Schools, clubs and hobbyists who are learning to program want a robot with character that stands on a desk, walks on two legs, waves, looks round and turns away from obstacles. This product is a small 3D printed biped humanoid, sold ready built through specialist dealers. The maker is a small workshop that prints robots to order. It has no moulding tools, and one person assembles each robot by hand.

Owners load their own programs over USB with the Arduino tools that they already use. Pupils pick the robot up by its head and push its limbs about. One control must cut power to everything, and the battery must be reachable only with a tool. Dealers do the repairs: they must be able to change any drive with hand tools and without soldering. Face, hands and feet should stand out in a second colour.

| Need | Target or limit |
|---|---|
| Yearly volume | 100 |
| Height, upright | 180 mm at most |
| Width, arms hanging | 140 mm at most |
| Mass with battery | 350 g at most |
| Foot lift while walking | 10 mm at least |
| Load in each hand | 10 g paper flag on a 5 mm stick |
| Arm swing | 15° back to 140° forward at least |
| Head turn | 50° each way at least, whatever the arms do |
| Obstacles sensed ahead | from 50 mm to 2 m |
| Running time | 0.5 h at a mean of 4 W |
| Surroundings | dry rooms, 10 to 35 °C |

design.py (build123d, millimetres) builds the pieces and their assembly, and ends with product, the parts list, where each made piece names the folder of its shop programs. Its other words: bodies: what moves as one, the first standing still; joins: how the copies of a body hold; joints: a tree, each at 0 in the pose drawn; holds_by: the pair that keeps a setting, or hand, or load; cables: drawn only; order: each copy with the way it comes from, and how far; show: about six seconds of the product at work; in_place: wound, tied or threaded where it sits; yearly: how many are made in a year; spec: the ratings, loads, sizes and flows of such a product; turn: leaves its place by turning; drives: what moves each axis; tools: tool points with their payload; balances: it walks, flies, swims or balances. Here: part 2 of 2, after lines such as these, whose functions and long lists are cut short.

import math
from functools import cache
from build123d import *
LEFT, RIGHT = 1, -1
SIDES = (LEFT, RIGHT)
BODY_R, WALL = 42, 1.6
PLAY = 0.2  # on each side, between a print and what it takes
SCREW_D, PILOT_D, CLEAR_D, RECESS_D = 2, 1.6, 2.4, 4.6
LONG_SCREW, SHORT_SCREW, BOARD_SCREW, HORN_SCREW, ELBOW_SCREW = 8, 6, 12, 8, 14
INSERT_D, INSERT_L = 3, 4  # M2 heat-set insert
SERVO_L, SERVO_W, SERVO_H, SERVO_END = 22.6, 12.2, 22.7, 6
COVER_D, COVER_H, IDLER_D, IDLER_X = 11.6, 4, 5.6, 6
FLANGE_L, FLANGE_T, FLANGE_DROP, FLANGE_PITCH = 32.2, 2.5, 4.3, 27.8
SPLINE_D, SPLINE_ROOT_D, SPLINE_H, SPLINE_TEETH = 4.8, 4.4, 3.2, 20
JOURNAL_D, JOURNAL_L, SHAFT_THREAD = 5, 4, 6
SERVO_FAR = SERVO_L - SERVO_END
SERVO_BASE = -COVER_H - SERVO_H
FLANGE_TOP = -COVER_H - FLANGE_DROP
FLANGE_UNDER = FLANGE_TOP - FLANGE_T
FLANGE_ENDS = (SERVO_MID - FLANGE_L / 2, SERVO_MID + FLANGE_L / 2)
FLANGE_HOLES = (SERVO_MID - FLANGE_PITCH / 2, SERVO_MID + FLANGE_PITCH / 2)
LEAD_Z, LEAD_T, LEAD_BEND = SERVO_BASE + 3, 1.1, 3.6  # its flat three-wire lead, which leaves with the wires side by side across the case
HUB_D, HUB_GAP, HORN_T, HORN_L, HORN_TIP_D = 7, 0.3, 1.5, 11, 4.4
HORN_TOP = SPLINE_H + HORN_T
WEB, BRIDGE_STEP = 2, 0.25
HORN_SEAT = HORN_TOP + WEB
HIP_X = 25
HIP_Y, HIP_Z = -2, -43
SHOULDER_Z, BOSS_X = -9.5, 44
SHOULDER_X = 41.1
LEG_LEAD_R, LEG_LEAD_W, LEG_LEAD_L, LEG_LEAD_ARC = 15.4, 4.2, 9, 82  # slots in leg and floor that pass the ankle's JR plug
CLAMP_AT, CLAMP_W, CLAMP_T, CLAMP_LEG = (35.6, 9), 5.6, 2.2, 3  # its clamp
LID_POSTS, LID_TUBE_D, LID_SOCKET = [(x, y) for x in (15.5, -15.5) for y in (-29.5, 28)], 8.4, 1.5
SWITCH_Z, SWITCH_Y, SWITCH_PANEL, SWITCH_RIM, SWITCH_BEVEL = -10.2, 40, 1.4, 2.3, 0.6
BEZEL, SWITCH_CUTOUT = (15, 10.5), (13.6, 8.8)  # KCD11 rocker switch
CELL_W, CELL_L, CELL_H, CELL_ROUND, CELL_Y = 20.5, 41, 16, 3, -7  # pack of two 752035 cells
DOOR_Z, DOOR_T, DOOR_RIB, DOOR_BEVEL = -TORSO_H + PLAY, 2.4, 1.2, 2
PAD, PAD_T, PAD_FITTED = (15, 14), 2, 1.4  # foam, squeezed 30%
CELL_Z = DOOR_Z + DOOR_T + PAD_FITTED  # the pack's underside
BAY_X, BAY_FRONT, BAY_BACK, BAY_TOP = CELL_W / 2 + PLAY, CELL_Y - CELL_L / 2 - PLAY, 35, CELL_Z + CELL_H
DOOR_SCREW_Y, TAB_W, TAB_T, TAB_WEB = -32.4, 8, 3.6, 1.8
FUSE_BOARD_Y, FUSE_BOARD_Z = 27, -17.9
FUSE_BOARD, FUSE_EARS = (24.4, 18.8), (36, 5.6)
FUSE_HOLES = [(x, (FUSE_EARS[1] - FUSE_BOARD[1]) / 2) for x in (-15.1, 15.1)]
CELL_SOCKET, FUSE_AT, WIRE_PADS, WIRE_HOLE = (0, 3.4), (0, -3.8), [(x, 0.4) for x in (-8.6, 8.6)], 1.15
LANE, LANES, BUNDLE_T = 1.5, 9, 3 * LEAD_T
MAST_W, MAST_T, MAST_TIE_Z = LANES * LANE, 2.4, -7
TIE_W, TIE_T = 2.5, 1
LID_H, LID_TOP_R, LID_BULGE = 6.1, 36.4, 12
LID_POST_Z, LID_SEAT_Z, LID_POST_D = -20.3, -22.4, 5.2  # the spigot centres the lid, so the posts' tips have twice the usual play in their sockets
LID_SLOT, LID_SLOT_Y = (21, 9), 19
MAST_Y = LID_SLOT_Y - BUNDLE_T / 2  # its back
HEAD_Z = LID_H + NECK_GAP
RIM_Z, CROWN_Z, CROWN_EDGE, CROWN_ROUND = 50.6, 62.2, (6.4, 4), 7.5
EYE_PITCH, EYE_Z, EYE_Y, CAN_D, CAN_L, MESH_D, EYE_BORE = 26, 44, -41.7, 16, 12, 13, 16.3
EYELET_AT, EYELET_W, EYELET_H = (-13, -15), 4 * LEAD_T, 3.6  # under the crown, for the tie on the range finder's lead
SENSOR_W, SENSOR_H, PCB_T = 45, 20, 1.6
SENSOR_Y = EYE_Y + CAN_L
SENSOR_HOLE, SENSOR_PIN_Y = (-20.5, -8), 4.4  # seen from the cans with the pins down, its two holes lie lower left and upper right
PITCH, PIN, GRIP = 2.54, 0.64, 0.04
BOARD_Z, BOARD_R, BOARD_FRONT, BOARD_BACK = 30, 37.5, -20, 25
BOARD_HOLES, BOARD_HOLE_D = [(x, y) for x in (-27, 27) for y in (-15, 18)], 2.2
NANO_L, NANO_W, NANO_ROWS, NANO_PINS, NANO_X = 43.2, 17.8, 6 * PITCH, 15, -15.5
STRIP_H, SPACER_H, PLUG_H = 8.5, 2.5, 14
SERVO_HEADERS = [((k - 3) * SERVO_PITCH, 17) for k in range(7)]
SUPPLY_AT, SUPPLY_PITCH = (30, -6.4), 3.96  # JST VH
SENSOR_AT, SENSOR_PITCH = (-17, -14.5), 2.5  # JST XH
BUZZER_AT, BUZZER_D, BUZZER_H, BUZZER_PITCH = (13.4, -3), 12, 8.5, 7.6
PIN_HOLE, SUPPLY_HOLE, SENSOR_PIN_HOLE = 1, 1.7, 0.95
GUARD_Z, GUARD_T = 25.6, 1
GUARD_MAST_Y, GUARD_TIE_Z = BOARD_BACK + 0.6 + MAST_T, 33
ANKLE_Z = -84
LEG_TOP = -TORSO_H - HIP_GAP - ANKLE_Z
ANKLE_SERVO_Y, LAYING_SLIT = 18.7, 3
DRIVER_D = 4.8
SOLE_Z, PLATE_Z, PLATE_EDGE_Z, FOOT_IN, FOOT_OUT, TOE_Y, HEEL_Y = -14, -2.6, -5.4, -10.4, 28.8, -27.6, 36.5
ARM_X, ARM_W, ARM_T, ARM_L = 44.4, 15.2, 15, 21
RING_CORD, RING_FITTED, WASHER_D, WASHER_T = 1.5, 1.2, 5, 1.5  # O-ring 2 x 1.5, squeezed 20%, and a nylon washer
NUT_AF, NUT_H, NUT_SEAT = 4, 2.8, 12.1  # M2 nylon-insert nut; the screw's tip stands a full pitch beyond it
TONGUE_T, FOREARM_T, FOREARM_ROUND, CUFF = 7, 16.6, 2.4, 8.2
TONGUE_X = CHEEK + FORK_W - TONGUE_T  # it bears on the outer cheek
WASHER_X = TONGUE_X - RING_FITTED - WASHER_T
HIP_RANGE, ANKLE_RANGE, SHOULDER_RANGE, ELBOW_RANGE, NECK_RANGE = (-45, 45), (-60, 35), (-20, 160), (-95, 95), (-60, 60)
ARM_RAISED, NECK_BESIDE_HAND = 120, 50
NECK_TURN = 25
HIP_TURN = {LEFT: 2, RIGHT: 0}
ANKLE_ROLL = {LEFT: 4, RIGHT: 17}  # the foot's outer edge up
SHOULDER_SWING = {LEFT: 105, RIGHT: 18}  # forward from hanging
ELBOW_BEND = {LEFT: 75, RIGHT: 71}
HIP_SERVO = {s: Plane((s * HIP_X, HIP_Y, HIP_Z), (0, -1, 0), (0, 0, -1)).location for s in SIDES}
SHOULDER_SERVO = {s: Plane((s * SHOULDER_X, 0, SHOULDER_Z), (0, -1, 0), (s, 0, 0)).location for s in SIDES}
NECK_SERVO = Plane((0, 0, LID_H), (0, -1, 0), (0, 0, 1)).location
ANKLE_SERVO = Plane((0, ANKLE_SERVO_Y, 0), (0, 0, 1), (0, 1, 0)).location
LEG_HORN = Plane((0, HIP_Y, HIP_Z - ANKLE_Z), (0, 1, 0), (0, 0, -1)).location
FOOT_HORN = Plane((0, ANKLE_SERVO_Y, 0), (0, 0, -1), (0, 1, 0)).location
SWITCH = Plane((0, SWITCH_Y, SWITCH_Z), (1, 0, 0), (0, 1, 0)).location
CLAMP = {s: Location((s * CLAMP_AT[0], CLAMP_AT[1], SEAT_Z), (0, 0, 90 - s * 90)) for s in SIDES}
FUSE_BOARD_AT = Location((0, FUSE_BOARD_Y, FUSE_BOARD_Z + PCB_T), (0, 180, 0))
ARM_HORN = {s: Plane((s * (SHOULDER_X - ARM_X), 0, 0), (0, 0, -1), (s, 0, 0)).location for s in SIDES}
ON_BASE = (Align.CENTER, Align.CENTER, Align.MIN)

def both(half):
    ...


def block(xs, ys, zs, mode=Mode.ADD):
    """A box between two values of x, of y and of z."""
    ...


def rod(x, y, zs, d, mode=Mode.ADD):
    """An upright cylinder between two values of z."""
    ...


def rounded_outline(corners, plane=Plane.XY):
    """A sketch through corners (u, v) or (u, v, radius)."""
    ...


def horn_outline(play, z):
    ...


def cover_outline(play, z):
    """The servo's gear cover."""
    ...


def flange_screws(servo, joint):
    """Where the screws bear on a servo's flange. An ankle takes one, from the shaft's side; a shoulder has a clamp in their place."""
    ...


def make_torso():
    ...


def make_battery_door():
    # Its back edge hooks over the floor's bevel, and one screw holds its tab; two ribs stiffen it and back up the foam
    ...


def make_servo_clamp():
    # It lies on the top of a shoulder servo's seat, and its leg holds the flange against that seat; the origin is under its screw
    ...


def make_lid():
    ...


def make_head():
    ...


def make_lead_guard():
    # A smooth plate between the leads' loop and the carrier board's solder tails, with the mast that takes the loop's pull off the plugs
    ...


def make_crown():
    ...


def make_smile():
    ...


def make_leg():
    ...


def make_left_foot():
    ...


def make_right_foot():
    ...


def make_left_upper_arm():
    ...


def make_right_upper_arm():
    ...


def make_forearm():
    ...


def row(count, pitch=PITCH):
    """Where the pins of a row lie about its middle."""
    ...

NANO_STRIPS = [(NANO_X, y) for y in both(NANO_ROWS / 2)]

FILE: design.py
def make_carrier_board():
    with BuildPart() as board:
        with BuildSketch():
            Circle(BOARD_R)
            with Locations((0, (BOARD_FRONT + BOARD_BACK) / 2)):
                Rectangle(2 * BOARD_R + 2, BOARD_BACK - BOARD_FRONT, mode=Mode.INTERSECT)
            header_pins = [(x + dx, y) for x, y in NANO_STRIPS for dx in row(NANO_PINS)] + [(x, y + dy) for x, y in SERVO_HEADERS for dy in row(3)]
            header_pins += [(BUZZER_AT[0] + dx, BUZZER_AT[1]) for dx in row(2, BUZZER_PITCH)]
            # The hole in the middle lets a driver reach the neck's horn screw
            for spots, d in ((BOARD_HOLES, BOARD_HOLE_D), ([(0, 0)], DRIVER_D), (header_pins, PIN_HOLE),
                             ([(SUPPLY_AT[0] + dx, SUPPLY_AT[1]) for dx in row(2, SUPPLY_PITCH)], SUPPLY_HOLE),
                             ([(SENSOR_AT[0] + dx, SENSOR_AT[1]) for dx in row(4, SENSOR_PITCH)], SENSOR_PIN_HOLE)):
                with Locations(*spots):
                    Circle(d / 2, mode=Mode.SUBTRACT)
        extrude(amount=PCB_T)
    return board.part


def make_fuse_board():
    (width, length), (ears_w, ears_l) = FUSE_BOARD, FUSE_EARS
    side = [(ears_w / 2, -length / 2), (ears_w / 2, ears_l - length / 2), (width / 2, ears_l - length / 2), (width / 2, length / 2)]
    with BuildPart() as board:
        with BuildSketch():
            add(rounded_outline([(x, y, 1) for x, y in side] + [(-x, y, 1) for x, y in side[::-1]]))
            for spots, d in ((FUSE_HOLES, BOARD_HOLE_D), (WIRE_PADS, WIRE_HOLE), ([(CELL_SOCKET[0] + dx, CELL_SOCKET[1]) for dx in row(3, SUPPLY_PITCH)], SUPPLY_HOLE)):
                with Locations(*spots):
                    Circle(d / 2, mode=Mode.SUBTRACT)
        extrude(amount=PCB_T)
    return board.part


# ---------------------------------------------------------------- bought: servo and horn

def spline_outline(z):
    with BuildSketch(Plane.XY.offset(z)) as sketch:
        steps = [((SPLINE_ROOT_D if k % 2 else SPLINE_D) / 2, math.pi * k / SPLINE_TEETH) for k in range(2 * SPLINE_TEETH)]
        Polygon(*[(r * math.cos(a), r * math.sin(a)) for r, a in steps], align=None)
    return sketch.sketch


def make_servo_case():
    with BuildPart() as case:
        block((-SERVO_END, SERVO_FAR), both(SERVO_W / 2), (SERVO_BASE, -COVER_H))
        block(FLANGE_ENDS, both(SERVO_W / 2), (FLANGE_UNDER, FLANGE_TOP))
        fillet(case.edges().filter_by(Axis.Z).filter_by(lambda e: abs(e.length - FLANGE_T) < 0.01), 1)
        extrude(cover_outline(0, -COVER_H), COVER_H)
        chamfer(case.faces().sort_by(Axis.Z)[0].edges(), 0.5)
        for x in FLANGE_HOLES:
            rod(x, 0, (FLANGE_UNDER, FLANGE_TOP), SCREW_D + 0.2, Mode.SUBTRACT)
        rod(0, 0, (-JOURNAL_L, 0), JOURNAL_D + 0.06, Mode.SUBTRACT)
    return case.part


def make_servo_output():
    with BuildPart() as output:
        rod(0, 0, (-JOURNAL_L, HUB_GAP), JOURNAL_D)
        extrude(spline_outline(HUB_GAP), SPLINE_H - HUB_GAP)
        rod(0, 0, (SPLINE_H - SHAFT_THREAD, SPLINE_H), SCREW_D, Mode.SUBTRACT)
    return output.part


def make_horn():
    with BuildPart() as horn:
        rod(0, 0, (HUB_GAP, SPLINE_H), HUB_D)
        extrude(horn_outline(0, SPLINE_H), HORN_T)
        extrude(spline_outline(HUB_GAP), SPLINE_H - HUB_GAP, mode=Mode.SUBTRACT)
        rod(0, 0, (SPLINE_H, HORN_TOP), CLEAR_D, Mode.SUBTRACT)
        with Locations((HORN_L - 3.6, 0, HORN_TOP)), GridLocations(2, 0, 3, 1):
            Hole(0.5)
    return horn.part


# ---------------------------------------------------------------- bought: screws

def make_pan_screw(length, tapping):
    """A cross-recessed pan head screw; the tapping kind is pointed."""
    head_d, head_h, tip_r, tip_l = (3.8, 1.66, 0.2, 1.6) if tapping else (4, 1.6, 0.75, 0.25)
    with BuildPart() as screw:
        revolve(rounded_outline([(0, -length), (tip_r, -length), (SCREW_D / 2, tip_l - length), (SCREW_D / 2, 0), (head_d / 2, 0),
                                 (head_d / 2, head_h, 0.8), (0, head_h)], Plane.XZ), Axis.Z)
        for a, b in ((1, 0.25), (0.25, 1)):
            block(both(a), both(b), (head_h - 0.9, head_h), Mode.SUBTRACT)
    return screw.part


def make_lock_nut():
    with BuildPart() as nut:
        with BuildSketch():
            RegularPolygon(NUT_AF / 2, 6, major_radius=False)
        extrude(amount=NUT_H - 0.8)
        rod(0, 0, (0, NUT_H), NUT_AF - 0.2)
        Hole(SCREW_D / 2)
    return nut.part


def make_insert():
    with BuildPart() as insert:
        rod(0, 0, (-INSERT_L, 0), INSERT_D)
        Hole(SCREW_D / 2)
    return insert.part


def make_washer():
    with BuildPart() as washer:
        rod(0, 0, (0, WASHER_T), WASHER_D)
        Hole(SCREW_D / 2 + 0.1)
    return washer.part


def make_o_ring():
    with BuildPart() as ring:
        Torus((SCREW_D + RING_CORD) / 2, RING_CORD / 2)
    return ring.part


# ---------------------------------------------------------------- bought: range finder; its board's face lies on z = 0

def pins(spots, zs, side=PIN, mode=Mode.ADD):
    """Square header pins, or the contacts that grip them."""
    side -= GRIP * (mode == Mode.SUBTRACT)
    with Locations(*[(x, y, min(zs)) for x, y in spots]):
        Box(side, side, abs(zs[1] - zs[0]), align=ON_BASE, mode=mode)


def make_range_finder_board():
    edge = -SENSOR_H / 2
    with BuildPart() as board:
        block(both(SENSOR_W / 2), both(SENSOR_H / 2), (-PCB_T, 0))
        for s in SIDES:
            rod(s * SENSOR_HOLE[0], s * SENSOR_HOLE[1], (-PCB_T, 0), BOARD_HOLE_D, Mode.SUBTRACT)
        with BuildSketch(), Locations((0, 7.6)):  # crystal
            SlotOverall(9, 4)
        extrude(amount=3.4)
        for xs, ys in (((12, 21), (-2.5, 1.5)), ((-4.5, 4.5), (-2, 2)), ((-19, -15), (-4, 6))):  # amplifier, controller and driver
            block(xs, ys, (-PCB_T - 1.5, -PCB_T))
        block(both(2 * PITCH), (edge, edge + PITCH), (-SENSOR_PIN_Y - PITCH / 2, -PCB_T))  # angled header
        for x in row(4):
            block((x - PIN / 2, x + PIN / 2), (edge - 6, edge), (-SENSOR_PIN_Y - PIN / 2, -SENSOR_PIN_Y + PIN / 2))
    return board.part


def make_transducer():
    with BuildPart() as can:
        rod(0, 0, (0, CAN_L), CAN_D)
        fillet(can.edges().sort_by(Axis.Z)[-1], 0.5)
        rod(0, 0, (CAN_L - 1.6, CAN_L), MESH_D, Mode.SUBTRACT)
    return can.part


def make_transducer_mesh():
    with BuildPart() as mesh:
        rod(0, 0, (CAN_L - 1.6, CAN_L - 0.4), MESH_D)
        with BuildSketch(Plane.XY.offset(CAN_L - 0.4)):
            with Locations(*[(x, y) for x in row(12, 1) for y in row(12, 1) if math.hypot(x, y) < MESH_D / 2 - 0.6]):
                Rectangle(0.7, 0.7)
        extrude(amount=-0.4, mode=Mode.SUBTRACT)
    return mesh.part


# ---------------------------------------------------------------- bought: controller, plugs and buzzer, on the board's top at z = 0

TAIL, PIN_L = -PCB_T - 1.2, 6


def make_controller():
    top = SPACER_H + PCB_T
    with BuildPart() as nano:
        block(both(NANO_L / 2), both(NANO_W / 2), (SPACER_H, top))
        for y in both(NANO_ROWS / 2):
            block(both(NANO_PINS * PITCH / 2), (y - PITCH / 2, y + PITCH / 2), (0, SPACER_H))
            pins([(x, y) for x in row(NANO_PINS)], (-PIN_L, top + 0.8))
        usb = -NANO_L / 2 - 1.5  # USB Mini-B socket
        block((usb, usb + 9.2), both(3.85), (top, top + 3.9))
        block((usb, usb + 6), both(3.45), (top + 0.4, top + 3.5), Mode.SUBTRACT)
        with Locations(Location((-4, 0, top), (0, 0, 45))):  # ATmega328P
            Box(7, 7, 1.1, align=ON_BASE)
        block((4, 7.5), both(3), (top, top + 2))  # reset button
    return nano.part


def make_socket_strip():
    spots = [(x, 0) for x in row(NANO_PINS)]
    with BuildPart() as strip:
        block(both(NANO_PINS * PITCH / 2), both(PITCH / 2), (0, STRIP_H))
        pins(spots, (TAIL, 0))
        pins(spots, (STRIP_H - PIN_L - 0.3, STRIP_H), mode=Mode.SUBTRACT)
    return strip.part


def make_servo_header():
    with BuildPart() as header:
        block(both(PITCH / 2), both(1.5 * PITCH), (0, SPACER_H))
        pins([(0, y) for y in row(3)], (TAIL, SPACER_H + PIN_L))
    return header.part


def make_pin_plug(ways):
    """A crimp housing of 2.54 mm pitch, with two bevelled edges that show its polarity."""
    with BuildPart() as plug:
        block(both(PITCH / 2), both(ways * PITCH / 2), (0, PLUG_H))
        chamfer(plug.edges().filter_by(Axis.Z).group_by(Axis.X)[0], 0.5)
        pins([(0, y) for y in row(ways)], (0, PIN_L + 0.3), mode=Mode.SUBTRACT)
    return plug.part


VH_PIN, VH_BASE, VH_PLUG_H = 1.14, 3.2, 13.3


def make_supply_socket(ways):
    with BuildPart() as socket:
        block(both(ways * SUPPLY_PITCH / 2), (-4.8, 3.7), (0, VH_BASE))
        block(both(2.7), (2.2, 3.7), (VH_BASE, 9.4))  # key wall
        pins([(x, 0) for x in row(ways, SUPPLY_PITCH)], (TAIL, VH_BASE + 7.7), VH_PIN)
    return socket.part


def make_supply_plug(ways):
    with BuildPart() as plug:
        block(both(ways * SUPPLY_PITCH / 2), (-4.4, 2), (0, VH_PLUG_H))
        pins([(x, 0) for x in row(ways, SUPPLY_PITCH)], (0, 8), VH_PIN, Mode.SUBTRACT)
    return plug.part


XH_FLOOR, XH_PLUG_H = 2, 7.6


def make_sensor_socket():
    with BuildPart() as socket:
        block(both(6.2), (-3.4, 2.35), (0, 7))
        block(both(5.4), (-2.6, 1.55), (XH_FLOOR, 7), Mode.SUBTRACT)
        block(both(3), (1.55, 2.35), (XH_FLOOR, 7), Mode.SUBTRACT)  # keyway
        pins([(x, 0) for x in row(4, SENSOR_PITCH)], (TAIL, 6.4))
    return socket.part


def make_sensor_plug():
    with BuildPart() as plug:
        block(both(5.3), (-2.5, 1.45), (0, XH_PLUG_H))
        block(both(2.9), (1.45, 2.3), (0, XH_PLUG_H))
        pins([(x, 0) for x in row(4, SENSOR_PITCH)], (0, 5), mode=Mode.SUBTRACT)
    return plug.part


def make_buzzer():
    with BuildPart() as buzzer:
        rod(0, 0, (0, BUZZER_H), BUZZER_D)
        rod(0, 0, (BUZZER_H - 2, BUZZER_H), 2, Mode.SUBTRACT)
        for x in row(2, BUZZER_PITCH):
            rod(x, 0, (TAIL, 0), 0.6)
    return buzzer.part


# ---------------------------------------------------------------- bought: supply

def make_cell():
    with BuildPart() as cell:
        Box(CELL_W, CELL_L, CELL_H, align=ON_BASE)
        fillet(cell.edges().filter_by(Axis.Y), CELL_ROUND)
        fillet(cell.faces().filter_by(Plane.XZ).edges(), 0.8)
    return cell.part


def make_cell_pad():
    with BuildPart() as pad:
        Box(*PAD, PAD_T, align=ON_BASE)
    return pad.part


SWITCH_TAGS, SWITCH_BODY, SWITCH_DEPTH = 3, 10.5, 15.5


def make_switch():
    # A rocker switch with two snap wings; the panel's face lies on z = 0. Its rocker is drawn fixed, in the on position
    length, width = (size / 2 - PLAY for size in SWITCH_CUTOUT)
    wing = [(length - 1.2, -SWITCH_BODY), (length - 0.4, -SWITCH_BODY), (length + 0.7, -SWITCH_PANEL - 0.1), (length + 0.1, -SWITCH_PANEL - 0.1),
            (length - 1.2, 2 - SWITCH_BODY)]
    with BuildPart() as switch:
        Box(*BEZEL, 1.8, align=ON_BASE)
        block(both(length), both(width), (-1, 0))
        block(both(length - 1), both(width), (-SWITCH_BODY, 0))
        extrude(rounded_outline([(-5.2, 1.8), (5.2, 1.8), (5.2, 2.2), (0, 2.5), (-5.2, 3.6)], Plane.XZ), 3.2, both=True)
        for s in SIDES:
            extrude(rounded_outline([(s * x, z) for x, z in wing], Plane.XZ), 2, both=True)
            block((s * (SWITCH_TAGS - 0.25), s * (SWITCH_TAGS + 0.25)), both(1.85), (-SWITCH_DEPTH, -SWITCH_BODY))
    return switch.part


WIRE_D = 1.5  # supply wire of 0.5 mm2


def make_cable_tie(width, depth):
    """A tie drawn tight round leads and the tab that holds them; its lock lies on the +x side."""
    with BuildPart() as tie:
        with BuildSketch():
            RectangleRounded(width + 2 * TIE_T, depth + 2 * TIE_T, TIE_T)
            with Locations((width / 2 + 1.8, 0)):
                Rectangle(3.6, 4.4)
            Rectangle(width, depth, mode=Mode.SUBTRACT)
        extrude(amount=TIE_W)
    return tie.part


# ---------------------------------------------------------------- the pose

torso_at = (Pos(-HIP_X, 0, -SOLE_Z) * Rot(0, -ANKLE_ROLL[RIGHT], 0) * Pos(0, HIP_Y, 0) * Rot(0, 0, -HIP_TURN[RIGHT]) * Pos(HIP_X, -HIP_Y, -ANKLE_Z))
head_at = torso_at * Rot(0, 0, NECK_TURN)
leg_at = {s: torso_at * Pos(s * HIP_X, HIP_Y, ANKLE_Z) * Rot(0, 0, HIP_TURN[s]) * Pos(0, -HIP_Y, 0) for s in SIDES}
foot_at = {s: leg_at[s] * Rot(0, -s * ANKLE_ROLL[s], 0) for s in SIDES}
arm_at = {s: torso_at * Pos(s * ARM_X, 0, SHOULDER_Z) * Rot(-SHOULDER_SWING[s], 0, 0) for s in SIDES}
forearm_at = {s: arm_at[s] * Pos(s * (TONGUE_X + TONGUE_T / 2), 0, -ARM_L) * Rot(-ELBOW_BEND[s], 0, 0) * Rot(0, 0, 90 - s * 90) for s in SIDES}
board_at = head_at * Pos(0, 0, BOARD_Z)
parts_at = board_at * Pos(0, 0, PCB_T)
sensor_at = head_at * Location((0, SENSOR_Y, EYE_Z), (90, 0, 0))
fuse_board_at = torso_at * FUSE_BOARD_AT
cell_socket_at = fuse_board_at * Pos(*CELL_SOCKET, PCB_T) * Rot(0, 0, 180)
switch_at = torso_at * SWITCH
ties_at = [frame * Pos(0, y + (BUNDLE_T - MAST_T) / 2, z) for frame, y, z in ((torso_at, MAST_Y, MAST_TIE_Z), (head_at, GUARD_MAST_Y, GUARD_TIE_Z))]
SENSOR_LEAD_Z = CROWN_Z - WALL - EYELET_H - LEAD_T / 2
sensor_tie_at = head_at * Location((EYELET_AT[0], EYELET_AT[1] + TIE_W / 2, SENSOR_LEAD_Z + EYELET_H / 4), (90, 0, 0))
elbow_at = {s: arm_at[s] * Location((0, 0, -ARM_L), (0, s * 90, 0)) for s in SIDES}  # z runs from the inner cheek outward
NAME = {LEFT: "left", RIGHT: "right"}

# The seven servos in the order of their copies: joint, the body and place of the case, the body and place of the horn
SERVOS = [
    *[(f"{NAME[s]} hip", "torso", torso_at * HIP_SERVO[s], f"{NAME[s]} leg", leg_at[s] * LEG_HORN) for s in SIDES],
    *[(f"{NAME[s]} ankle", f"{NAME[s]} leg", leg_at[s] * ANKLE_SERVO, f"{NAME[s]} foot", foot_at[s] * FOOT_HORN) for s in SIDES],
    *[(f"{NAME[s]} shoulder", "torso", torso_at * SHOULDER_SERVO[s], f"{NAME[s]} upper arm", arm_at[s] * ARM_HORN[s]) for s in SIDES],
    ("neck", "torso", torso_at * NECK_SERVO, "head", head_at * NECK_SERVO),
]
cases_at, horns_at = [servo[2] for servo in SERVOS], [servo[4] for servo in SERVOS]
seats_at = [flange_screws(place, joint.split()[-1]) for joint, _, place, *_ in SERVOS]

if __name__ == "__main__":
    leg, forearm, case, output, horn = make_leg(), make_forearm(), make_servo_case(), make_servo_output(), make_horn()
    horn_screw, elbow_screw = make_pan_screw(HORN_SCREW, False), make_pan_screw(ELBOW_SCREW, False)
    clamp, board_screw, tie = make_servo_clamp(), make_pan_screw(BOARD_SCREW, True), make_cable_tie(MAST_W, MAST_T + BUNDLE_T)
    long_screw, short_screw = make_pan_screw(LONG_SCREW, True), make_pan_screw(SHORT_SCREW, True)
    nut, washer, ring, can, mesh = make_lock_nut(), make_washer(), make_o_ring(), make_transducer(), make_transducer_mesh()
    strip, header, servo_plug = make_socket_strip(), make_servo_header(), make_pin_plug(3)
    assembly = Compound(children=[
        torso_at * make_torso(),  # Torso-1
        torso_at * make_lid(),  # Lid-1
        torso_at * make_battery_door(),  # Battery door-1
        *[torso_at * CLAMP[s] * clamp for s in SIDES],  # Servo clamp
        head_at * make_head(),  # Head-1
        head_at * make_lead_guard(),  # Lead guard-1
        head_at * make_crown(),  # Crown-1
        head_at * make_smile(),  # Smile-1
        *[leg_at[s] * leg for s in SIDES],  # Leg
        foot_at[LEFT] * make_left_foot(),  # Left foot-1
        foot_at[RIGHT] * make_right_foot(),  # Right foot-1
        arm_at[LEFT] * make_left_upper_arm(),  # Left upper arm-1
        arm_at[RIGHT] * make_right_upper_arm(),  # Right upper arm-1
        *[forearm_at[s] * forearm for s in SIDES],  # Forearm
        *[place * case for place in cases_at],  # Servo case
        *[place * output for place in horns_at],  # Servo output
        *[place * horn for place in horns_at],  # Horn
        *[place * Pos(0, 0, HORN_SEAT) * horn_screw for place in horns_at],  # Horn screw
        *[seat * long_screw for seats in seats_at for seat in seats],  # Flange screw
        *[torso_at * CLAMP[s] * Pos(0, 0, CLAMP_T) * long_screw for s in SIDES],  # Clamp screw
        *[torso_at * Location((x, y, LID_SEAT_Z), (180, 0, 0)) * long_screw for x, y in LID_POSTS],  # Lid screw
        *[elbow_at[s] * Location((0, 0, WASHER_X), (180, 0, 0)) * elbow_screw for s in SIDES],  # Elbow screw
        *[elbow_at[s] * Pos(0, 0, WASHER_X) * washer for s in SIDES],  # Elbow washer
        *[elbow_at[s] * Pos(0, 0, TONGUE_X - RING_FITTED / 2) * ring for s in SIDES],  # Friction ring
        *[elbow_at[s] * Pos(0, 0, NUT_SEAT) * nut for s in SIDES],  # Elbow nut
        torso_at * Pos(0, CELL_Y, CELL_Z) * make_cell(),  # Cell-1
        torso_at * Pos(0, CELL_Y, DOOR_Z + DOOR_T) * make_cell_pad(),  # Cell pad-1
        torso_at * Pos(0, DOOR_SCREW_Y, DOOR_Z + TAB_T + WEB + INSERT_L) * make_insert(),  # Door insert-1
        torso_at * Location((0, DOOR_SCREW_Y, DOOR_Z + TAB_T - TAB_WEB), (180, 0, 0)) * horn_screw,  # Door screw-1
        fuse_board_at * make_fuse_board(),  # Fuse board-1
        cell_socket_at * make_supply_socket(3),  # Cell socket-1
        cell_socket_at * Pos(0, 0, VH_BASE) * make_supply_plug(3),  # Cell plug-1
        *[fuse_board_at * Location((x, y, 0), (180, 0, 0)) * long_screw for x, y in FUSE_HOLES],  # Module screw
        switch_at * make_switch(),  # Switch-1
        *[place * tie for place in ties_at],  # Cable tie
        sensor_tie_at * make_cable_tie(EYELET_W, EYELET_H / 2 + LEAD_T),  # Sensor tie-1
        board_at * make_carrier_board(),  # Carrier board-1
        *[parts_at * Pos(x, y) * board_screw for x, y in BOARD_HOLES],  # Board screw
        *[parts_at * Pos(x, y) * strip for x, y in NANO_STRIPS],  # Socket strip
        parts_at * Pos(NANO_X, 0, STRIP_H) * make_controller(),  # Controller-1
        *[parts_at * Pos(x, y) * header for x, y in SERVO_HEADERS],  # Servo header
        *[parts_at * Pos(x, y, SPACER_H) * servo_plug for x, y in SERVO_HEADERS],  # Servo plug
        parts_at * Pos(*SUPPLY_AT) * make_supply_socket(2),  # Supply socket-1
        parts_at * Pos(*SUPPLY_AT, VH_BASE) * make_supply_plug(2),  # Supply plug-1
        parts_at * Pos(*SENSOR_AT) * make_sensor_socket(),  # Sensor socket-1
        parts_at * Pos(*SENSOR_AT, XH_FLOOR) * make_sensor_plug(),  # Sensor plug-1
        parts_at * Pos(*BUZZER_AT) * make_buzzer(),  # Buzzer-1
        sensor_at * make_range_finder_board(),  # Range finder-1
        *[sensor_at * Pos(s * EYE_PITCH / 2, 0) * can for s in SIDES],  # Transducer
        *[sensor_at * Pos(s * EYE_PITCH / 2, 0) * mesh for s in SIDES],  # Transducer mesh
        sensor_at * Location((*SENSOR_HOLE, -PCB_T), (180, 0, 0)) * short_screw,  # Sensor screw-1
        sensor_at * Plane((0, -SENSOR_H / 2, -SENSOR_PIN_Y), (0, 0, 1), (0, -1, 0)).location * make_pin_plug(4),  # Range finder plug-1
    ])


# ---------------------------------------------------------------- the product

def at(place, *point):
    return [round(v, 3) for v in (place * Pos(*point)).position]


def way(place, *direction):
    return [round(v, 5) for v in ((place * Pos(*direction)).position - place.position).normalized()]


def along(place, *move):
    return [round(v, 3) for v in (place * Pos(*move)).position - place.position]


def copies(name, numbers):
    return [f"{name}-{k}" for k in (range(1, numbers + 1) if isinstance(numbers, int) else numbers)]


def servo(k):
    return [f"Servo case-{k}", f"Servo output-{k}"]


def fixed_side(k):
    """Servo k's case with its flange screws."""
    first = sum(map(len, seats_at[:k - 1])) + 1
    return [f"Servo case-{k}", *copies("Flange screw", range(first, first + len(seats_at[k - 1])))]


def moving_side(k):
    return [f"Servo output-{k}", f"Horn-{k}", f"Horn screw-{k}"]


def put(names, place=None, direction=(0, 0, 1), travel=60):
    step = {"put": [names] if isinstance(names, str) else names}
    return step if place is None else {**step, "from": way(place, *direction), "travel": travel}


def mount(k, travel):
    """Servo k goes onto its seats the way its screws point, and is screwed down."""
    return [put(names, seats_at[k - 1][0], travel=travel) for names in (servo(k), fixed_side(k)[1:])]


def hang(k, link, direction=(0, 0, 1), travel=20):
    """The horn goes on servo k, the link on the horn, and the horn screw through both."""
    place = horns_at[k - 1]
    return [put(f"Horn-{k}", place, travel=10), put(link, place, direction, travel), put(f"Horn screw-{k}", place)]


def hinge(name, on, moves, place, axis, ends, pose):
    """A joint whose ends are given from its own zero."""
    return {"name": name, "type": "hinge", "on": on, "moves": moves, "at": at(place, 0, 0, 0), "axis": way(place, *axis), "range": [end - pose for end in ends]}


HIP, ANKLE, SHOULDER, NECK = {LEFT: 1, RIGHT: 2}, {LEFT: 3, RIGHT: 4}, {LEFT: 5, RIGHT: 6}, 7  # the servos' copies

COPY = {LEFT: 1, RIGHT: 2}
ELBOW_STACK = ("Friction ring", "Elbow washer", "Elbow screw")
STALL = 0.18  # N m
SERVO_NAME = "SG90 micro servo 4.8 to 6 V, 0.18 N m, 0.25 A running, 0.65 A stalled"
SENSOR_NAME = "HC-SR04 ultrasonic range finder 5 V 15 mA"
WHITE, GREEN, BLACK, RED = "#f4f4f4 plastic", "#14e61e plastic", "black plastic", "red plastic"
on_board = [*copies("Socket strip", 2), *copies("Servo header", 7), "Supply socket-1", "Sensor socket-1", "Buzzer-1"]
range_finder = ["Range finder-1", *copies("Transducer", 2), *copies("Transducer mesh", 2)]
plugged = [("Sensor plug-1", "Sensor socket-1"), ("Supply plug-1", "Supply socket-1"), *zip(copies("Servo plug", 7), copies("Servo header", 7))]

UP, DOWN, FORWARD, BACKWARD = (0, 0, 1), (0, 0, -1), (0, -1, 0), (0, 1, 0)
FRAME = {"torso": torso_at, "head": head_at, **{f"{NAME[s]} leg": leg_at[s] for s in SIDES}}
LOOP_Y, LOOP_R, PARTS_Z = 5.6, 5, BOARD_Z + PCB_T


def on(body, *stations):
    """Stations of a cable in that body's frame: a point, a heading and, for a flat lead, the way its face looks (+x if left out)."""
    return [(body, Vector(point), Vector(heading).normalized(), Vector(face[0] if face else (1, 0, 0))) for point, heading, *face in stations]


def wires(d, finishes, stations, first=None, last=None):
    """One cable for each wire of a lead; they lie side by side, and part to the pitch of a plug at their first or last station."""
    pitches = [first or d, *[d] * (len(stations) - 2), last or d]
    return [{"d": d, "finish": finish, "through": [
        [body, at(FRAME[body], *(point + (heading.cross(face).normalized() * (k * pitch) if k else Vector()))), way(FRAME[body], *heading)]
        for (body, point, heading, face), pitch in zip(stations, pitches)]} for k, finish in zip(row(len(finishes), 1), finishes)]


def lane_x(lane):
    """Lanes -3 to 3 are the servos', in the order of their headers, and 4 and 5 the supply's."""
    return (lane - 1) * LANE


def at_mast(lane):
    return on("torso", ((lane_x(lane), LID_SLOT_Y, MAST_TIE_Z), UP))


def through_neck(lane):
    """Up through lid and neck, in a slack loop toward the neck's axis and back under the guard, and up its mast. The loop is 50 mm long, and 60 degrees of turn ask 40."""
    x, riser_y = lane_x(lane), GUARD_MAST_Y + BUNDLE_T / 2
    return (on("torso", ((x, LID_SLOT_Y, HEAD_Z), UP), ((x, LID_SLOT_Y - LOOP_R, HEAD_Z + LOOP_R), FORWARD))
            + on("head", ((x + 3, LOOP_Y, GUARD_Z - 8.2), UP), ((x + 3, LOOP_Y + 7, GUARD_Z - 2.4), BACKWARD), ((x, riser_y - LOOP_R, GUARD_Z - 4.2), BACKWARD),
                 ((x, riser_y, GUARD_Z - 4.2 + LOOP_R), UP), ((x, riser_y, GUARD_TIE_Z + TIE_W), UP)))


def servo_lead(lane, stations):
    """Ground, 5 V and pulses; from the guard's mast it arches down into its plug."""
    (x, y), z, riser_y = SERVO_HEADERS[3 + lane], PARTS_Z + SPACER_H + PLUG_H, GUARD_MAST_Y + BUNDLE_T / 2
    riser_x = (lane_x(lane) + x) / 2
    arch = on("head", ((riser_x, riser_y, z), UP), (((riser_x + x) / 2, (riser_y + y) / 2, z + (riser_y - y) / 2), (x - riser_x, y - riser_y, 0)), ((x, y, z), DOWN))
    return wires(LEAD_T, ("#5a3219 plastic", RED, "#f08214 plastic"), stations + through_neck(lane) + arch, last=PITCH)


def from_side(s, lane, z):
    """Inward over the fuse board at that height, and up the torso's mast."""
    return on("torso", ((lane_x(lane) + s * LOOP_R, LID_SLOT_Y + 0.4, z), (-s, 0, 0), (0, 0, s))) + at_mast(lane)


def ankle_lead(s):
    y, up_y = ANKLE_SERVO_Y + LEAD_Z, HIP_Y + LEG_LEAD_R
    in_leg = on(f"{NAME[s]} leg", ((0, y, -SERVO_END), DOWN, FORWARD), ((LEAD_BEND, y + 2.5, -SERVO_END - LEAD_BEND), (1, 0.8, 0), (0, -0.3, -1)),
                ((2 * LEAD_BEND, y + 4.4, -SERVO_END), UP), ((2 * LEAD_BEND, y, 18), UP), ((4, 3, 28), (-0.4, 1, 0.3)),
                ((0, up_y, 36), UP, (0.5, s, 0)), ((0, up_y, LEG_TOP + 2), UP, (0.5, s, 0)))
    return servo_lead(s, in_leg + on("torso", ((s * 24, 16, -24), (-s * 0.2, 0, 1)), ((s * 15, 15.4, -14.8), (-s, 0.3, 0.1), (0, 0, s))) + from_side(s, s, -14.2))


def hip_lead(s):
    return servo_lead(2 * s, on("torso", ((s * HIP_X, HIP_Y + SERVO_END, HIP_Z - LEAD_Z), BACKWARD, (0, 0, s)), ((s * 17, 15, -13.4), (-s, 0.6, 0.1), (0, 0, s)))
                      + from_side(s, 2 * s, -12.9))


def shoulder_lead(s):
    return servo_lead(3 * s, on("torso", ((s * (SHOULDER_X + LEAD_Z), SERVO_END, SHOULDER_Z), BACKWARD), ((s * 16, 15.6, -11), (-s * 0.5, 1, -0.1), (0.5, 0, s)))
                      + from_side(s, 3 * s, -11.6))


def neck_lead():
    return servo_lead(0, on("torso", ((0, SERVO_END, LID_H + LEAD_Z), BACKWARD, DOWN), ((0, 12.4, -11), UP, BACKWARD), ((0, 12.6, -5), UP, BACKWARD)))


def cell_lead():
    """Plus, thermistor and minus, with one turn to spare, so that the plug goes in while the pack is outside."""
    end, plug_y, plug_z = CELL_Y + CELL_L / 2, FUSE_BOARD_Y + CELL_SOCKET[1], FUSE_BOARD_Z - VH_BASE - VH_PLUG_H
    lead = []
    for k, d, finish in zip(row(3, 1), (WIRE_D, 0.8, WIRE_D), (RED, "yellow plastic", BLACK)):
        x, middle = k * WIRE_D, end + 7.5
        lead += wires(d, [finish], on("torso", ((x - 4.5, end, CELL_Z + 2), BACKWARD), ((x - 4.5, middle, CELL_Z + 2), BACKWARD), ((x - 4, middle + 5.5, CELL_Z + 7.5), UP),
                                      ((x - 2, middle, CELL_Z + 13), (0.3, -1, 0)), ((x, middle - 5.5, CELL_Z + 7), DOWN),
                                      ((k * 2.6, middle + 2.5, plug_z - 4.5), (0.1 * k, 1, -0.1)), ((k * SUPPLY_PITCH, plug_y, plug_z), UP)))
    return lead


def supply_wires():
    """From the fuse to the switch, from the switch to the carrier, and back to the fuse board."""
    pad_x, pad_y, pad_z = WIRE_PADS[1][0], FUSE_BOARD_Y + WIRE_PADS[1][1], FUSE_BOARD_Z + PCB_T
    tag_y, plug_z = SWITCH_Y - SWITCH_DEPTH, PARTS_Z + VH_BASE + VH_PLUG_H
    to_plug = [on("head", ((lane_x(lane) + 9, 31 + lane - 4, 44), (1, -0.2, 0.4)), ((x - 3, 19, 49), (0.5, -1, 0.3)), ((x, SUPPLY_AT[1] + LOOP_R, plug_z + LOOP_R), FORWARD),
                  ((x, SUPPLY_AT[1], plug_z), DOWN)) for lane, x in zip((4, 5), (SUPPLY_AT[0] + dx for dx in row(2, SUPPLY_PITCH)))]
    return [
        *wires(WIRE_D, [RED], on("torso", ((-pad_x, pad_y, pad_z), UP), ((-SWITCH_TAGS, tag_y + 2, SWITCH_Z), (1, -0.4, 0)))),
        *wires(WIRE_D, [RED], on("torso", ((SWITCH_TAGS + 0.4, tag_y + 0.4, SWITCH_Z - 1.6), (0.2, -1, 0))) + at_mast(4) + through_neck(4) + to_plug[0]),
        *wires(WIRE_D, [BLACK], on("torso", ((pad_x, pad_y, pad_z), (-0.1, -0.5, 1))) + at_mast(5) + through_neck(5) + to_plug[1]),
    ]


def sensor_lead():
    """Supply, trigger, echo and ground, in the order of the range finder's pins. It is 200 mm long over its plugs, and 100 of these lie free in a loop beyond the tie."""
    (x, y), (tie_x, tie_y), pin_y = SENSOR_AT, EYELET_AT, SENSOR_Y + SENSOR_PIN_Y
    low, high, z, riser_y = EYE_Z - SENSOR_H / 2 - PLUG_H, PARTS_Z + XH_FLOOR + XH_PLUG_H, SENSOR_LEAD_Z, BOARD_FRONT - 3.5
    stations = on("head", ((0, pin_y, low), DOWN, FORWARD), ((tie_x / 2 - 1.2, pin_y + 1, low - 5.2), (-1, 0.2, 0), FORWARD), ((tie_x, riser_y, low), UP, FORWARD),
                  ((tie_x, riser_y, z - LOOP_R), UP, FORWARD), ((tie_x, riser_y + LOOP_R, z), BACKWARD, UP), ((tie_x, tie_y + 9, z), BACKWARD, UP),
                  ((0, 6, z - 1), (1, 0, 0), UP), ((10, 6, z - 2), (1, 0, 0), UP), ((21, -4, z - 3), FORWARD, UP), ((10, y, z - 4), (-1, 0, 0), UP),
                  ((x + 12, y, high + 10), (-1, 0, -0.1), UP), ((x, y, high), DOWN, BACKWARD))
    return wires(LEAD_T, (BLACK, "yellow plastic", "blue plastic", RED), stations, PITCH, SENSOR_PITCH)


def pose(seconds, **angles):
    drawn = {"neck": NECK_TURN, **{f"{NAME[s]}_{joint}": turn[s] for joint, turn in (("hip", HIP_TURN), ("ankle", ANKLE_ROLL), ("shoulder", SHOULDER_SWING)) for s in SIDES}}
    return {"move": {joint.replace("_", " "): angle - drawn[joint] for joint, angle in angles.items()}, "seconds": seconds}


product = {
    "name": "Lee, a printed humanoid robot",
    "yearly": 100,
    "pieces": {
        **{name: {"folder": name.lower().replace(" ", "_"), "material": "PLA", "finish": finish}
           for finish, names in ((WHITE, ["Torso", "Lid", "Head", "Smile", "Leg", "Left upper arm", "Right upper arm", "Battery door", "Servo clamp", "Lead guard"]),
                                 (GREEN, ["Crown", "Left foot", "Right foot", "Forearm"])) for name in names},
        **{name: {"folder": name.lower().replace(" ", "_"), "material": "FR4", "finish": "#12602c plastic"} for name in ("Carrier board", "Fuse board")},
        "Servo case": {"bought": SERVO_NAME, "material": "ABS", "finish": "#1c46c8 plastic", "grams": 8.7},
        "Servo output": {"bought": SERVO_NAME, "material": "acetal (POM)", "finish": WHITE, "grams": 0.3,
                         "threads": [{"male": False, "d": SCREW_D, "pitch": 0.4, "from": [0, 0, SPLINE_H], "to": [0, 0, SPLINE_H - SHAFT_THREAD]}]},
        "Horn": {"bought": "single-arm horn for a 20-tooth micro servo spline, cut short", "material": "PA6", "finish": WHITE, "grams": 0.2},
        **{name: {"bought": f"ISO7045 M2x{HORN_SCREW}"} for name in ("Horn screw", "Door screw")},
        **{name: {"bought": f"TAPPING 2x{LONG_SCREW}"} for name in ("Flange screw", "Clamp screw", "Lid screw", "Module screw")},
        "Board screw": {"bought": f"TAPPING 2x{BOARD_SCREW}"},
        "Sensor screw": {"bought": f"TAPPING 2x{SHORT_SCREW}"},
        "Door insert": {"bought": f"INSERT M2x{INSERT_L}"},
        "Elbow screw": {"bought": f"ISO7045 M2x{ELBOW_SCREW}", "finish": "blackened steel"},
        "Elbow washer": {"bought": f"nylon spacer washer 2.2 x {WASHER_D} x {WASHER_T}", "material": "PA6", "finish": BLACK, "grams": 0.02},
        "Friction ring": {"bought": f"ORING {SCREW_D}x{RING_CORD}"},
        "Elbow nut": {"bought": f"M2 nylon-insert lock nut, {NUT_H} high", "finish": "zinc steel", "grams": 0.2,
                      "threads": [{"male": False, "d": SCREW_D, "pitch": 0.4, "from": [0, 0, 0], "to": [0, 0, NUT_H]}]},
        "Cell": {"bought": "2S lithium polymer battery pack 7.4 V 400 mAh 25 C (10 A) with balancing protection circuit, thermistor and lead", "finish": "#2878d2 plastic", "grams": 24},
        "Cell pad": {"bought": f"self-adhesive foam pad {PAD[0]} x {PAD[1]} x {PAD_T}", "material": "foam", "finish": "black rubber", "grams": 0.05},
        "Cell socket": {"bought": "JST B3P-VH header 10 A", "material": "PA6", "finish": WHITE, "grams": 0.8},
        "Cell plug": {"bought": "JST VHR-3N plug 10 A", "material": "PA6", "finish": WHITE, "grams": 0.9},
        "Switch": {"bought": "KCD11 snap-in rocker switch 15 x 10.5, 6 A", "material": "PA6", "finish": BLACK, "grams": 2},
        **{name: {"bought": "cable tie 2.5 x 100, cut short", "material": "PA6", "finish": WHITE, "grams": 0.1} for name in ("Cable tie", "Sensor tie")},
        "Controller": {"bought": "Arduino Nano 3 controller module 5 V 20 mA", "finish": "#0f5a96 plastic", "grams": 6},
        "Socket strip": {"bought": "socket strip 1 x 15, 2.54 mm", "material": "PBT-GF30", "finish": BLACK, "grams": 1},
        "Servo header": {"bought": "pin header 1 x 3, 2.54 mm, 3 A", "material": "PBT-GF30", "finish": BLACK, "grams": 0.2},
        "Servo plug": {"bought": "JR servo plug, 3 ways, 3 A", "material": "PA6", "finish": BLACK, "grams": 0.3},
        "Supply socket": {"bought": "JST B2P-VH header 10 A", "material": "PA6", "finish": WHITE, "grams": 0.6},
        "Supply plug": {"bought": "JST VHR-2N plug 10 A", "material": "PA6", "finish": WHITE, "grams": 0.7},
        "Sensor socket": {"bought": "JST B4B-XH-A header 3 A", "material": "PA6", "finish": WHITE, "grams": 0.4},
        "Sensor plug": {"bought": "JST XHP-4 plug 3 A", "material": "PA6", "finish": WHITE, "grams": 0.4},
        "Buzzer": {"bought": "passive buzzer 12 mm, 5 V 42 ohm", "finish": BLACK, "grams": 1.6},
        "Range finder": {"bought": SENSOR_NAME, "finish": "#0f5a96 plastic", "grams": 4.5},
        "Transducer": {"bought": SENSOR_NAME, "material": "aluminium 5052-H32", "finish": "aluminium", "grams": 1.9},
        "Transducer mesh": {"bought": SENSOR_NAME, "finish": BLACK, "grams": 0.1},
        "Range finder plug": {"bought": "jumper plug, 4 ways, 2.54 mm", "material": "PA6", "finish": BLACK, "grams": 0.4},
    },
    "bodies": {
        "right foot": ["Right foot-1", *moving_side(ANKLE[RIGHT])],
        "left foot": ["Left foot-1", *moving_side(ANKLE[LEFT])],
        **{f"{NAME[s]} leg": [f"Leg-{COPY[s]}", *moving_side(HIP[s]), *fixed_side(ANKLE[s])] for s in SIDES},
        "torso": ["Torso-1", "Lid-1", *copies("Lid screw", len(LID_POSTS)), *copies("Servo clamp", 2), *copies("Clamp screw", 2), "Switch-1", "Cable tie-1",
                  "Cell-1", "Cell pad-1", "Cell plug-1", "Cell socket-1", "Fuse board-1", *copies("Module screw", 2), "Battery door-1", "Door insert-1", "Door screw-1",
                  *[name for k in (*HIP.values(), *SHOULDER.values(), NECK) for name in fixed_side(k)]],
        "head": ["Head-1", "Crown-1", "Smile-1", *moving_side(NECK), "Lead guard-1", "Cable tie-2", "Carrier board-1", *copies("Board screw", 4), *on_board, "Controller-1",
                 *[plug for plug, _ in plugged], *range_finder, "Sensor screw-1", "Range finder plug-1", "Sensor tie-1"],
        **{f"{NAME[s]} upper arm": [f"{NAME[s].title()} upper arm-1", *moving_side(SHOULDER[s]),
                                    *[f"{name}-{COPY[s]}" for name in (*ELBOW_STACK, "Elbow nut")]] for s in SIDES},
        **{f"{NAME[s]} forearm": [f"Forearm-{COPY[s]}"] for s in SIDES},
    },
    "joins": [
        ["Crown-1", "Head-1", "snap"],
        ["Smile-1", "Crown-1", "glue"],
        ["Cell pad-1", "Battery door-1", "glue"],
        ["Door insert-1", "Torso-1", "press"],
        ["Switch-1", "Torso-1", "snap"],
        ["Cable tie-1", "Torso-1", "tie"],
        ["Cable tie-2", "Lead guard-1", "tie"],
        ["Sensor tie-1", "Crown-1", "tie"],
        ["Cell socket-1", "Fuse board-1", "solder"],
        *[[name, "Carrier board-1", "solder"] for name in on_board],
        *[[plug, socket, "press"] for plug, socket in plugged],
        *[["Controller-1", strip, "press"] for strip in copies("Socket strip", 2)],
        ["Cell plug-1", "Cell socket-1", "press"],
        ["Range finder plug-1", "Range finder-1", "press"],
    ],
    # Each hip has its whole range alone or in step with the other; turned against each other, they keep to TOES_OUT, TOES_OUT_ON_EDGE and TOES_IN_ON_EDGE
    "joints": [
        hinge("right ankle", "right foot", "right leg", leg_at[RIGHT], (0, -1, 0), ANKLE_RANGE, ANKLE_ROLL[RIGHT]),
        hinge("right hip", "right leg", "torso", cases_at[HIP[RIGHT] - 1], (0, 0, 1), HIP_RANGE, HIP_TURN[RIGHT]),
        hinge("left hip", "torso", "left leg", cases_at[HIP[LEFT] - 1], (0, 0, -1), HIP_RANGE, HIP_TURN[LEFT]),
        hinge("left ankle", "left leg", "left foot", leg_at[LEFT], (0, -1, 0), ANKLE_RANGE, ANKLE_ROLL[LEFT]),
        hinge("neck", "torso", "head", torso_at * NECK_SERVO, (0, 0, 1), NECK_RANGE, NECK_TURN),
        *[hinge(f"{NAME[s]} shoulder", "torso", f"{NAME[s]} upper arm", arm_at[s], (-1, 0, 0), SHOULDER_RANGE, SHOULDER_SWING[s]) for s in SIDES],
        # The O-ring presses with about 18 N, and the cheek then holds 0.025 N m against 0.004 N m of forearm and payload; the screw sets it
        *[{**hinge(f"{NAME[s]} elbow", f"{NAME[s]} upper arm", f"{NAME[s]} forearm", forearm_at[s], (-s, 0, 0), ELBOW_RANGE, ELBOW_BEND[s]),
           "holds_by": [f"Forearm-{COPY[s]}", f"{NAME[s].title()} upper arm-1"]} for s in SIDES],
    ],
    # To get onto one foot, the other pushes with its outer edge: 0.06 N m at first, and at -60 degrees the body leans 17 degrees, of which it needs 14.
    # The ankle that it stands on bears 0.03 N m with all weight on the sole's inner edge and 0.08 N m on the outer one; beyond these the foot tips.
    # Rated is half of stall; the speed is that without load
    "drives": [{"joint": joint, "by": servo(k), "rated": STALL / 2, "peak": STALL, "speed": 600, "brake": False} for k, (joint, *_) in enumerate(SERVOS, 1)],
    "tools": [{"on": f"Forearm-{COPY[s]}", "at": at(forearm_at[s], 2.5, 0, -34), "payload_kg": 0.01} for s in SIDES],
    "balances": True,
    # Cell rail: 7.4 V (8.4 full, 7 empty), 10 A, from the pack's protection circuit by its plug (10 A) to the fuse (5 A), the switch (6 A), two 0.5 mm2 wires
    #   and the carrier's supply socket (10 A). With all seven drives stalled and the pack empty it takes 4.1 A, and sinks to 6.1 V over 0.21 ohm; running, 1.4 A.
    #   The switch is the stop: nothing but the fuse lies before it. Its tags are sleeved. The pack comes out by the door, and is charged on its own 8.4 V charger.
    # Servo rail: 5 V, 8 A, from the carrier's step-down converter. The drives take 1.75 A running together, and 4.55 A starting or stalled together.
    #   The converter loses 0.4 W and 1.2 W at these loads, into the carrier's copper. Each lead has a resettable fuse (holds 0.75 A, trips at 1.5 A).
    #   The controller switches this rail (A5), and reads its current (A6) and the pack's voltage (A7). It cuts the rail when the pack is empty,
    #   and when more than 0.5 A flow for 2 s with no joint moving, which it tries after each move.
    # Logic rail: 5 V, 75 mA, from the cell rail by a regulator of its own that needs 5.6 V, behind a diode. It also feeds the controller's USB chip (15 mA):
    #   the 5 V pin of the controller's USB socket is cut, and the diode behind that pin is bridged, so that a USB cable feeds nothing.
    # Each servo has its driver and its potentiometer inside, and no brake; its flat lead brings 5 V, ground and pulses from a header of the carrier:
    #   left shoulder D2, left hip D3, left ankle D4, neck D5, right ankle D6, right hip D7, right shoulder D10.
    # Range finder: logic rail, trigger D8 and echo D9, by a flat four-wire lead. Buzzer: D13, on the carrier.
    # The servos are bought with their plugs on leads of 250 mm for the ankles and 150 mm for the others, so that nothing is left over to stow
    "cables": [
        *[wire for lead in (ankle_lead, hip_lead, shoulder_lead) for s in SIDES for wire in lead(s)],
        *neck_lead(),
        *cell_lead(),
        *supply_wires(),
        *sensor_lead(),
    ],
    # Each lead is laid as its servo, switch or board goes in, and all but the neck's are tied to the mast before the lid goes over them; only plugs and ties have a step
    "order": [
        put("Torso-1"),
        put("Door insert-1", torso_at),
        *[step for s in SIDES for step in mount(HIP[s], 70)],
        *[step for s in SIDES for step in hang(HIP[s], f"Leg-{COPY[s]}")],
        *[step for s in SIDES for step in mount(ANKLE[s], 40)],
        {"group": "fuse", "steps": [put("Fuse board-1"), put("Cell socket-1", fuse_board_at, travel=15)]},
        put("@fuse", torso_at),
        put(copies("Module screw", 2), torso_at),
        put("Switch-1", switch_at, travel=25),
        *[{"put": servo(SHOULDER[s]), "path": [along(torso_at, -s * 8, 0, 0), along(torso_at, 0, 0, 40)]} for s in SIDES],
        put(copies("Servo clamp", 2), torso_at),
        put(copies("Clamp screw", 2), torso_at),
        {"put": ["Cable tie-1"], "in_place": "tied"},
        {"group": "lid", "steps": [put("Lid-1"), *mount(NECK, 40)]},
        put("@lid", torso_at),
        put(copies("Lid screw", len(LID_POSTS)), torso_at, DOWN),  # later a driver passes the heels with the toes turned in
        *[step for s in SIDES for step in hang(ANKLE[s], f"{NAME[s].title()} foot-1", (1, 0, 0), 30)],
        *[step for s in SIDES for step in (
            {"group": f"{NAME[s]} arm", "steps": [put(f"{NAME[s].title()} upper arm-1"), put(f"Forearm-{COPY[s]}", forearm_at[s], (0, 0, -1), 25),
                                                  put(f"Elbow nut-{COPY[s]}", elbow_at[s], travel=10),
                                                  *[put(f"{name}-{COPY[s]}", elbow_at[s], (0, 0, -1), 20) for name in ELBOW_STACK]]},
            *hang(SHOULDER[s], f"@{NAME[s]} arm"))],
        *hang(NECK, "Head-1"),
        put("Lead guard-1", head_at),
        {"group": "carrier", "steps": [put("Carrier board-1"), put(on_board, head_at, travel=15), put("Controller-1", head_at, travel=15)]},
        put("@carrier", head_at),
        put(copies("Board screw", 4), head_at),
        {"put": ["Cable tie-2"], "in_place": "tied"},
        put([plug for plug, _ in plugged[1:]], head_at, travel=30),
        {"group": "face", "steps": [put("Crown-1"), put("Smile-1", sensor_at, travel=10), put(range_finder, sensor_at, (0, 0, -1), 20),
                                    put("Sensor screw-1", sensor_at, (0, 0, -1), 20), put("Range finder plug-1", head_at, (0, 0, -1), 20),
                                    {"put": ["Sensor tie-1"], "in_place": "tied"}]},
        put("Sensor plug-1", head_at, travel=30),  # the face lies beside the head, on its lead's loop
        put("@face", head_at),
        put("Cell plug-1", torso_at, DOWN, 30),
        put("Cell-1", torso_at, DOWN, 30),
        {"group": "door", "steps": [put("Battery door-1"), put("Cell pad-1", torso_at, travel=10)]},
        {"put": ["@door"], "turn": {"at": at(torso_at, 0, BAY_BACK, DOOR_Z + PLAY), "axis": way(torso_at, 1, 0, 0), "angle": 10},
         "path": [along(torso_at, 0, -3, -2), along(torso_at, 0, 0, -15)]},
        put("Door screw-1", torso_at, DOWN),
    ],
    "show": [
        pose(0.6, left_shoulder=ARM_RAISED + 30, right_shoulder=48, neck=NECK_BESIDE_HAND),
        pose(0.9, left_hip=24, right_hip=24, left_shoulder=20, right_shoulder=108, neck=NECK_TURN, left_ankle=-50),
        pose(0.5, right_ankle=12, left_ankle=-35),
        pose(0.5, right_ankle=0, left_ankle=0),
        pose(0.7, neck=-45, left_shoulder=60, right_shoulder=18),
        pose(0.5, right_ankle=12, left_ankle=-35, neck=0),
        pose(0.6, right_ankle=18, left_ankle=-58),
        pose(0.5, right_ankle=20, left_ankle=ANKLE_ROLL[LEFT]),
        pose(0.9, left_hip=-24, right_hip=-24, left_shoulder=ARM_RAISED + 30, right_shoulder=-12),
        pose(0.8, left_hip=HIP_TURN[LEFT], right_hip=HIP_TURN[RIGHT], right_ankle=ANKLE_ROLL[RIGHT], left_shoulder=SHOULDER_SWING[LEFT], right_shoulder=SHOULDER_SWING[RIGHT],
             neck=NECK_TURN),
    ],
    "spec": {"grams": 280, "volts": 7.4, "watts": 4, "run_hours": 0.5},
}
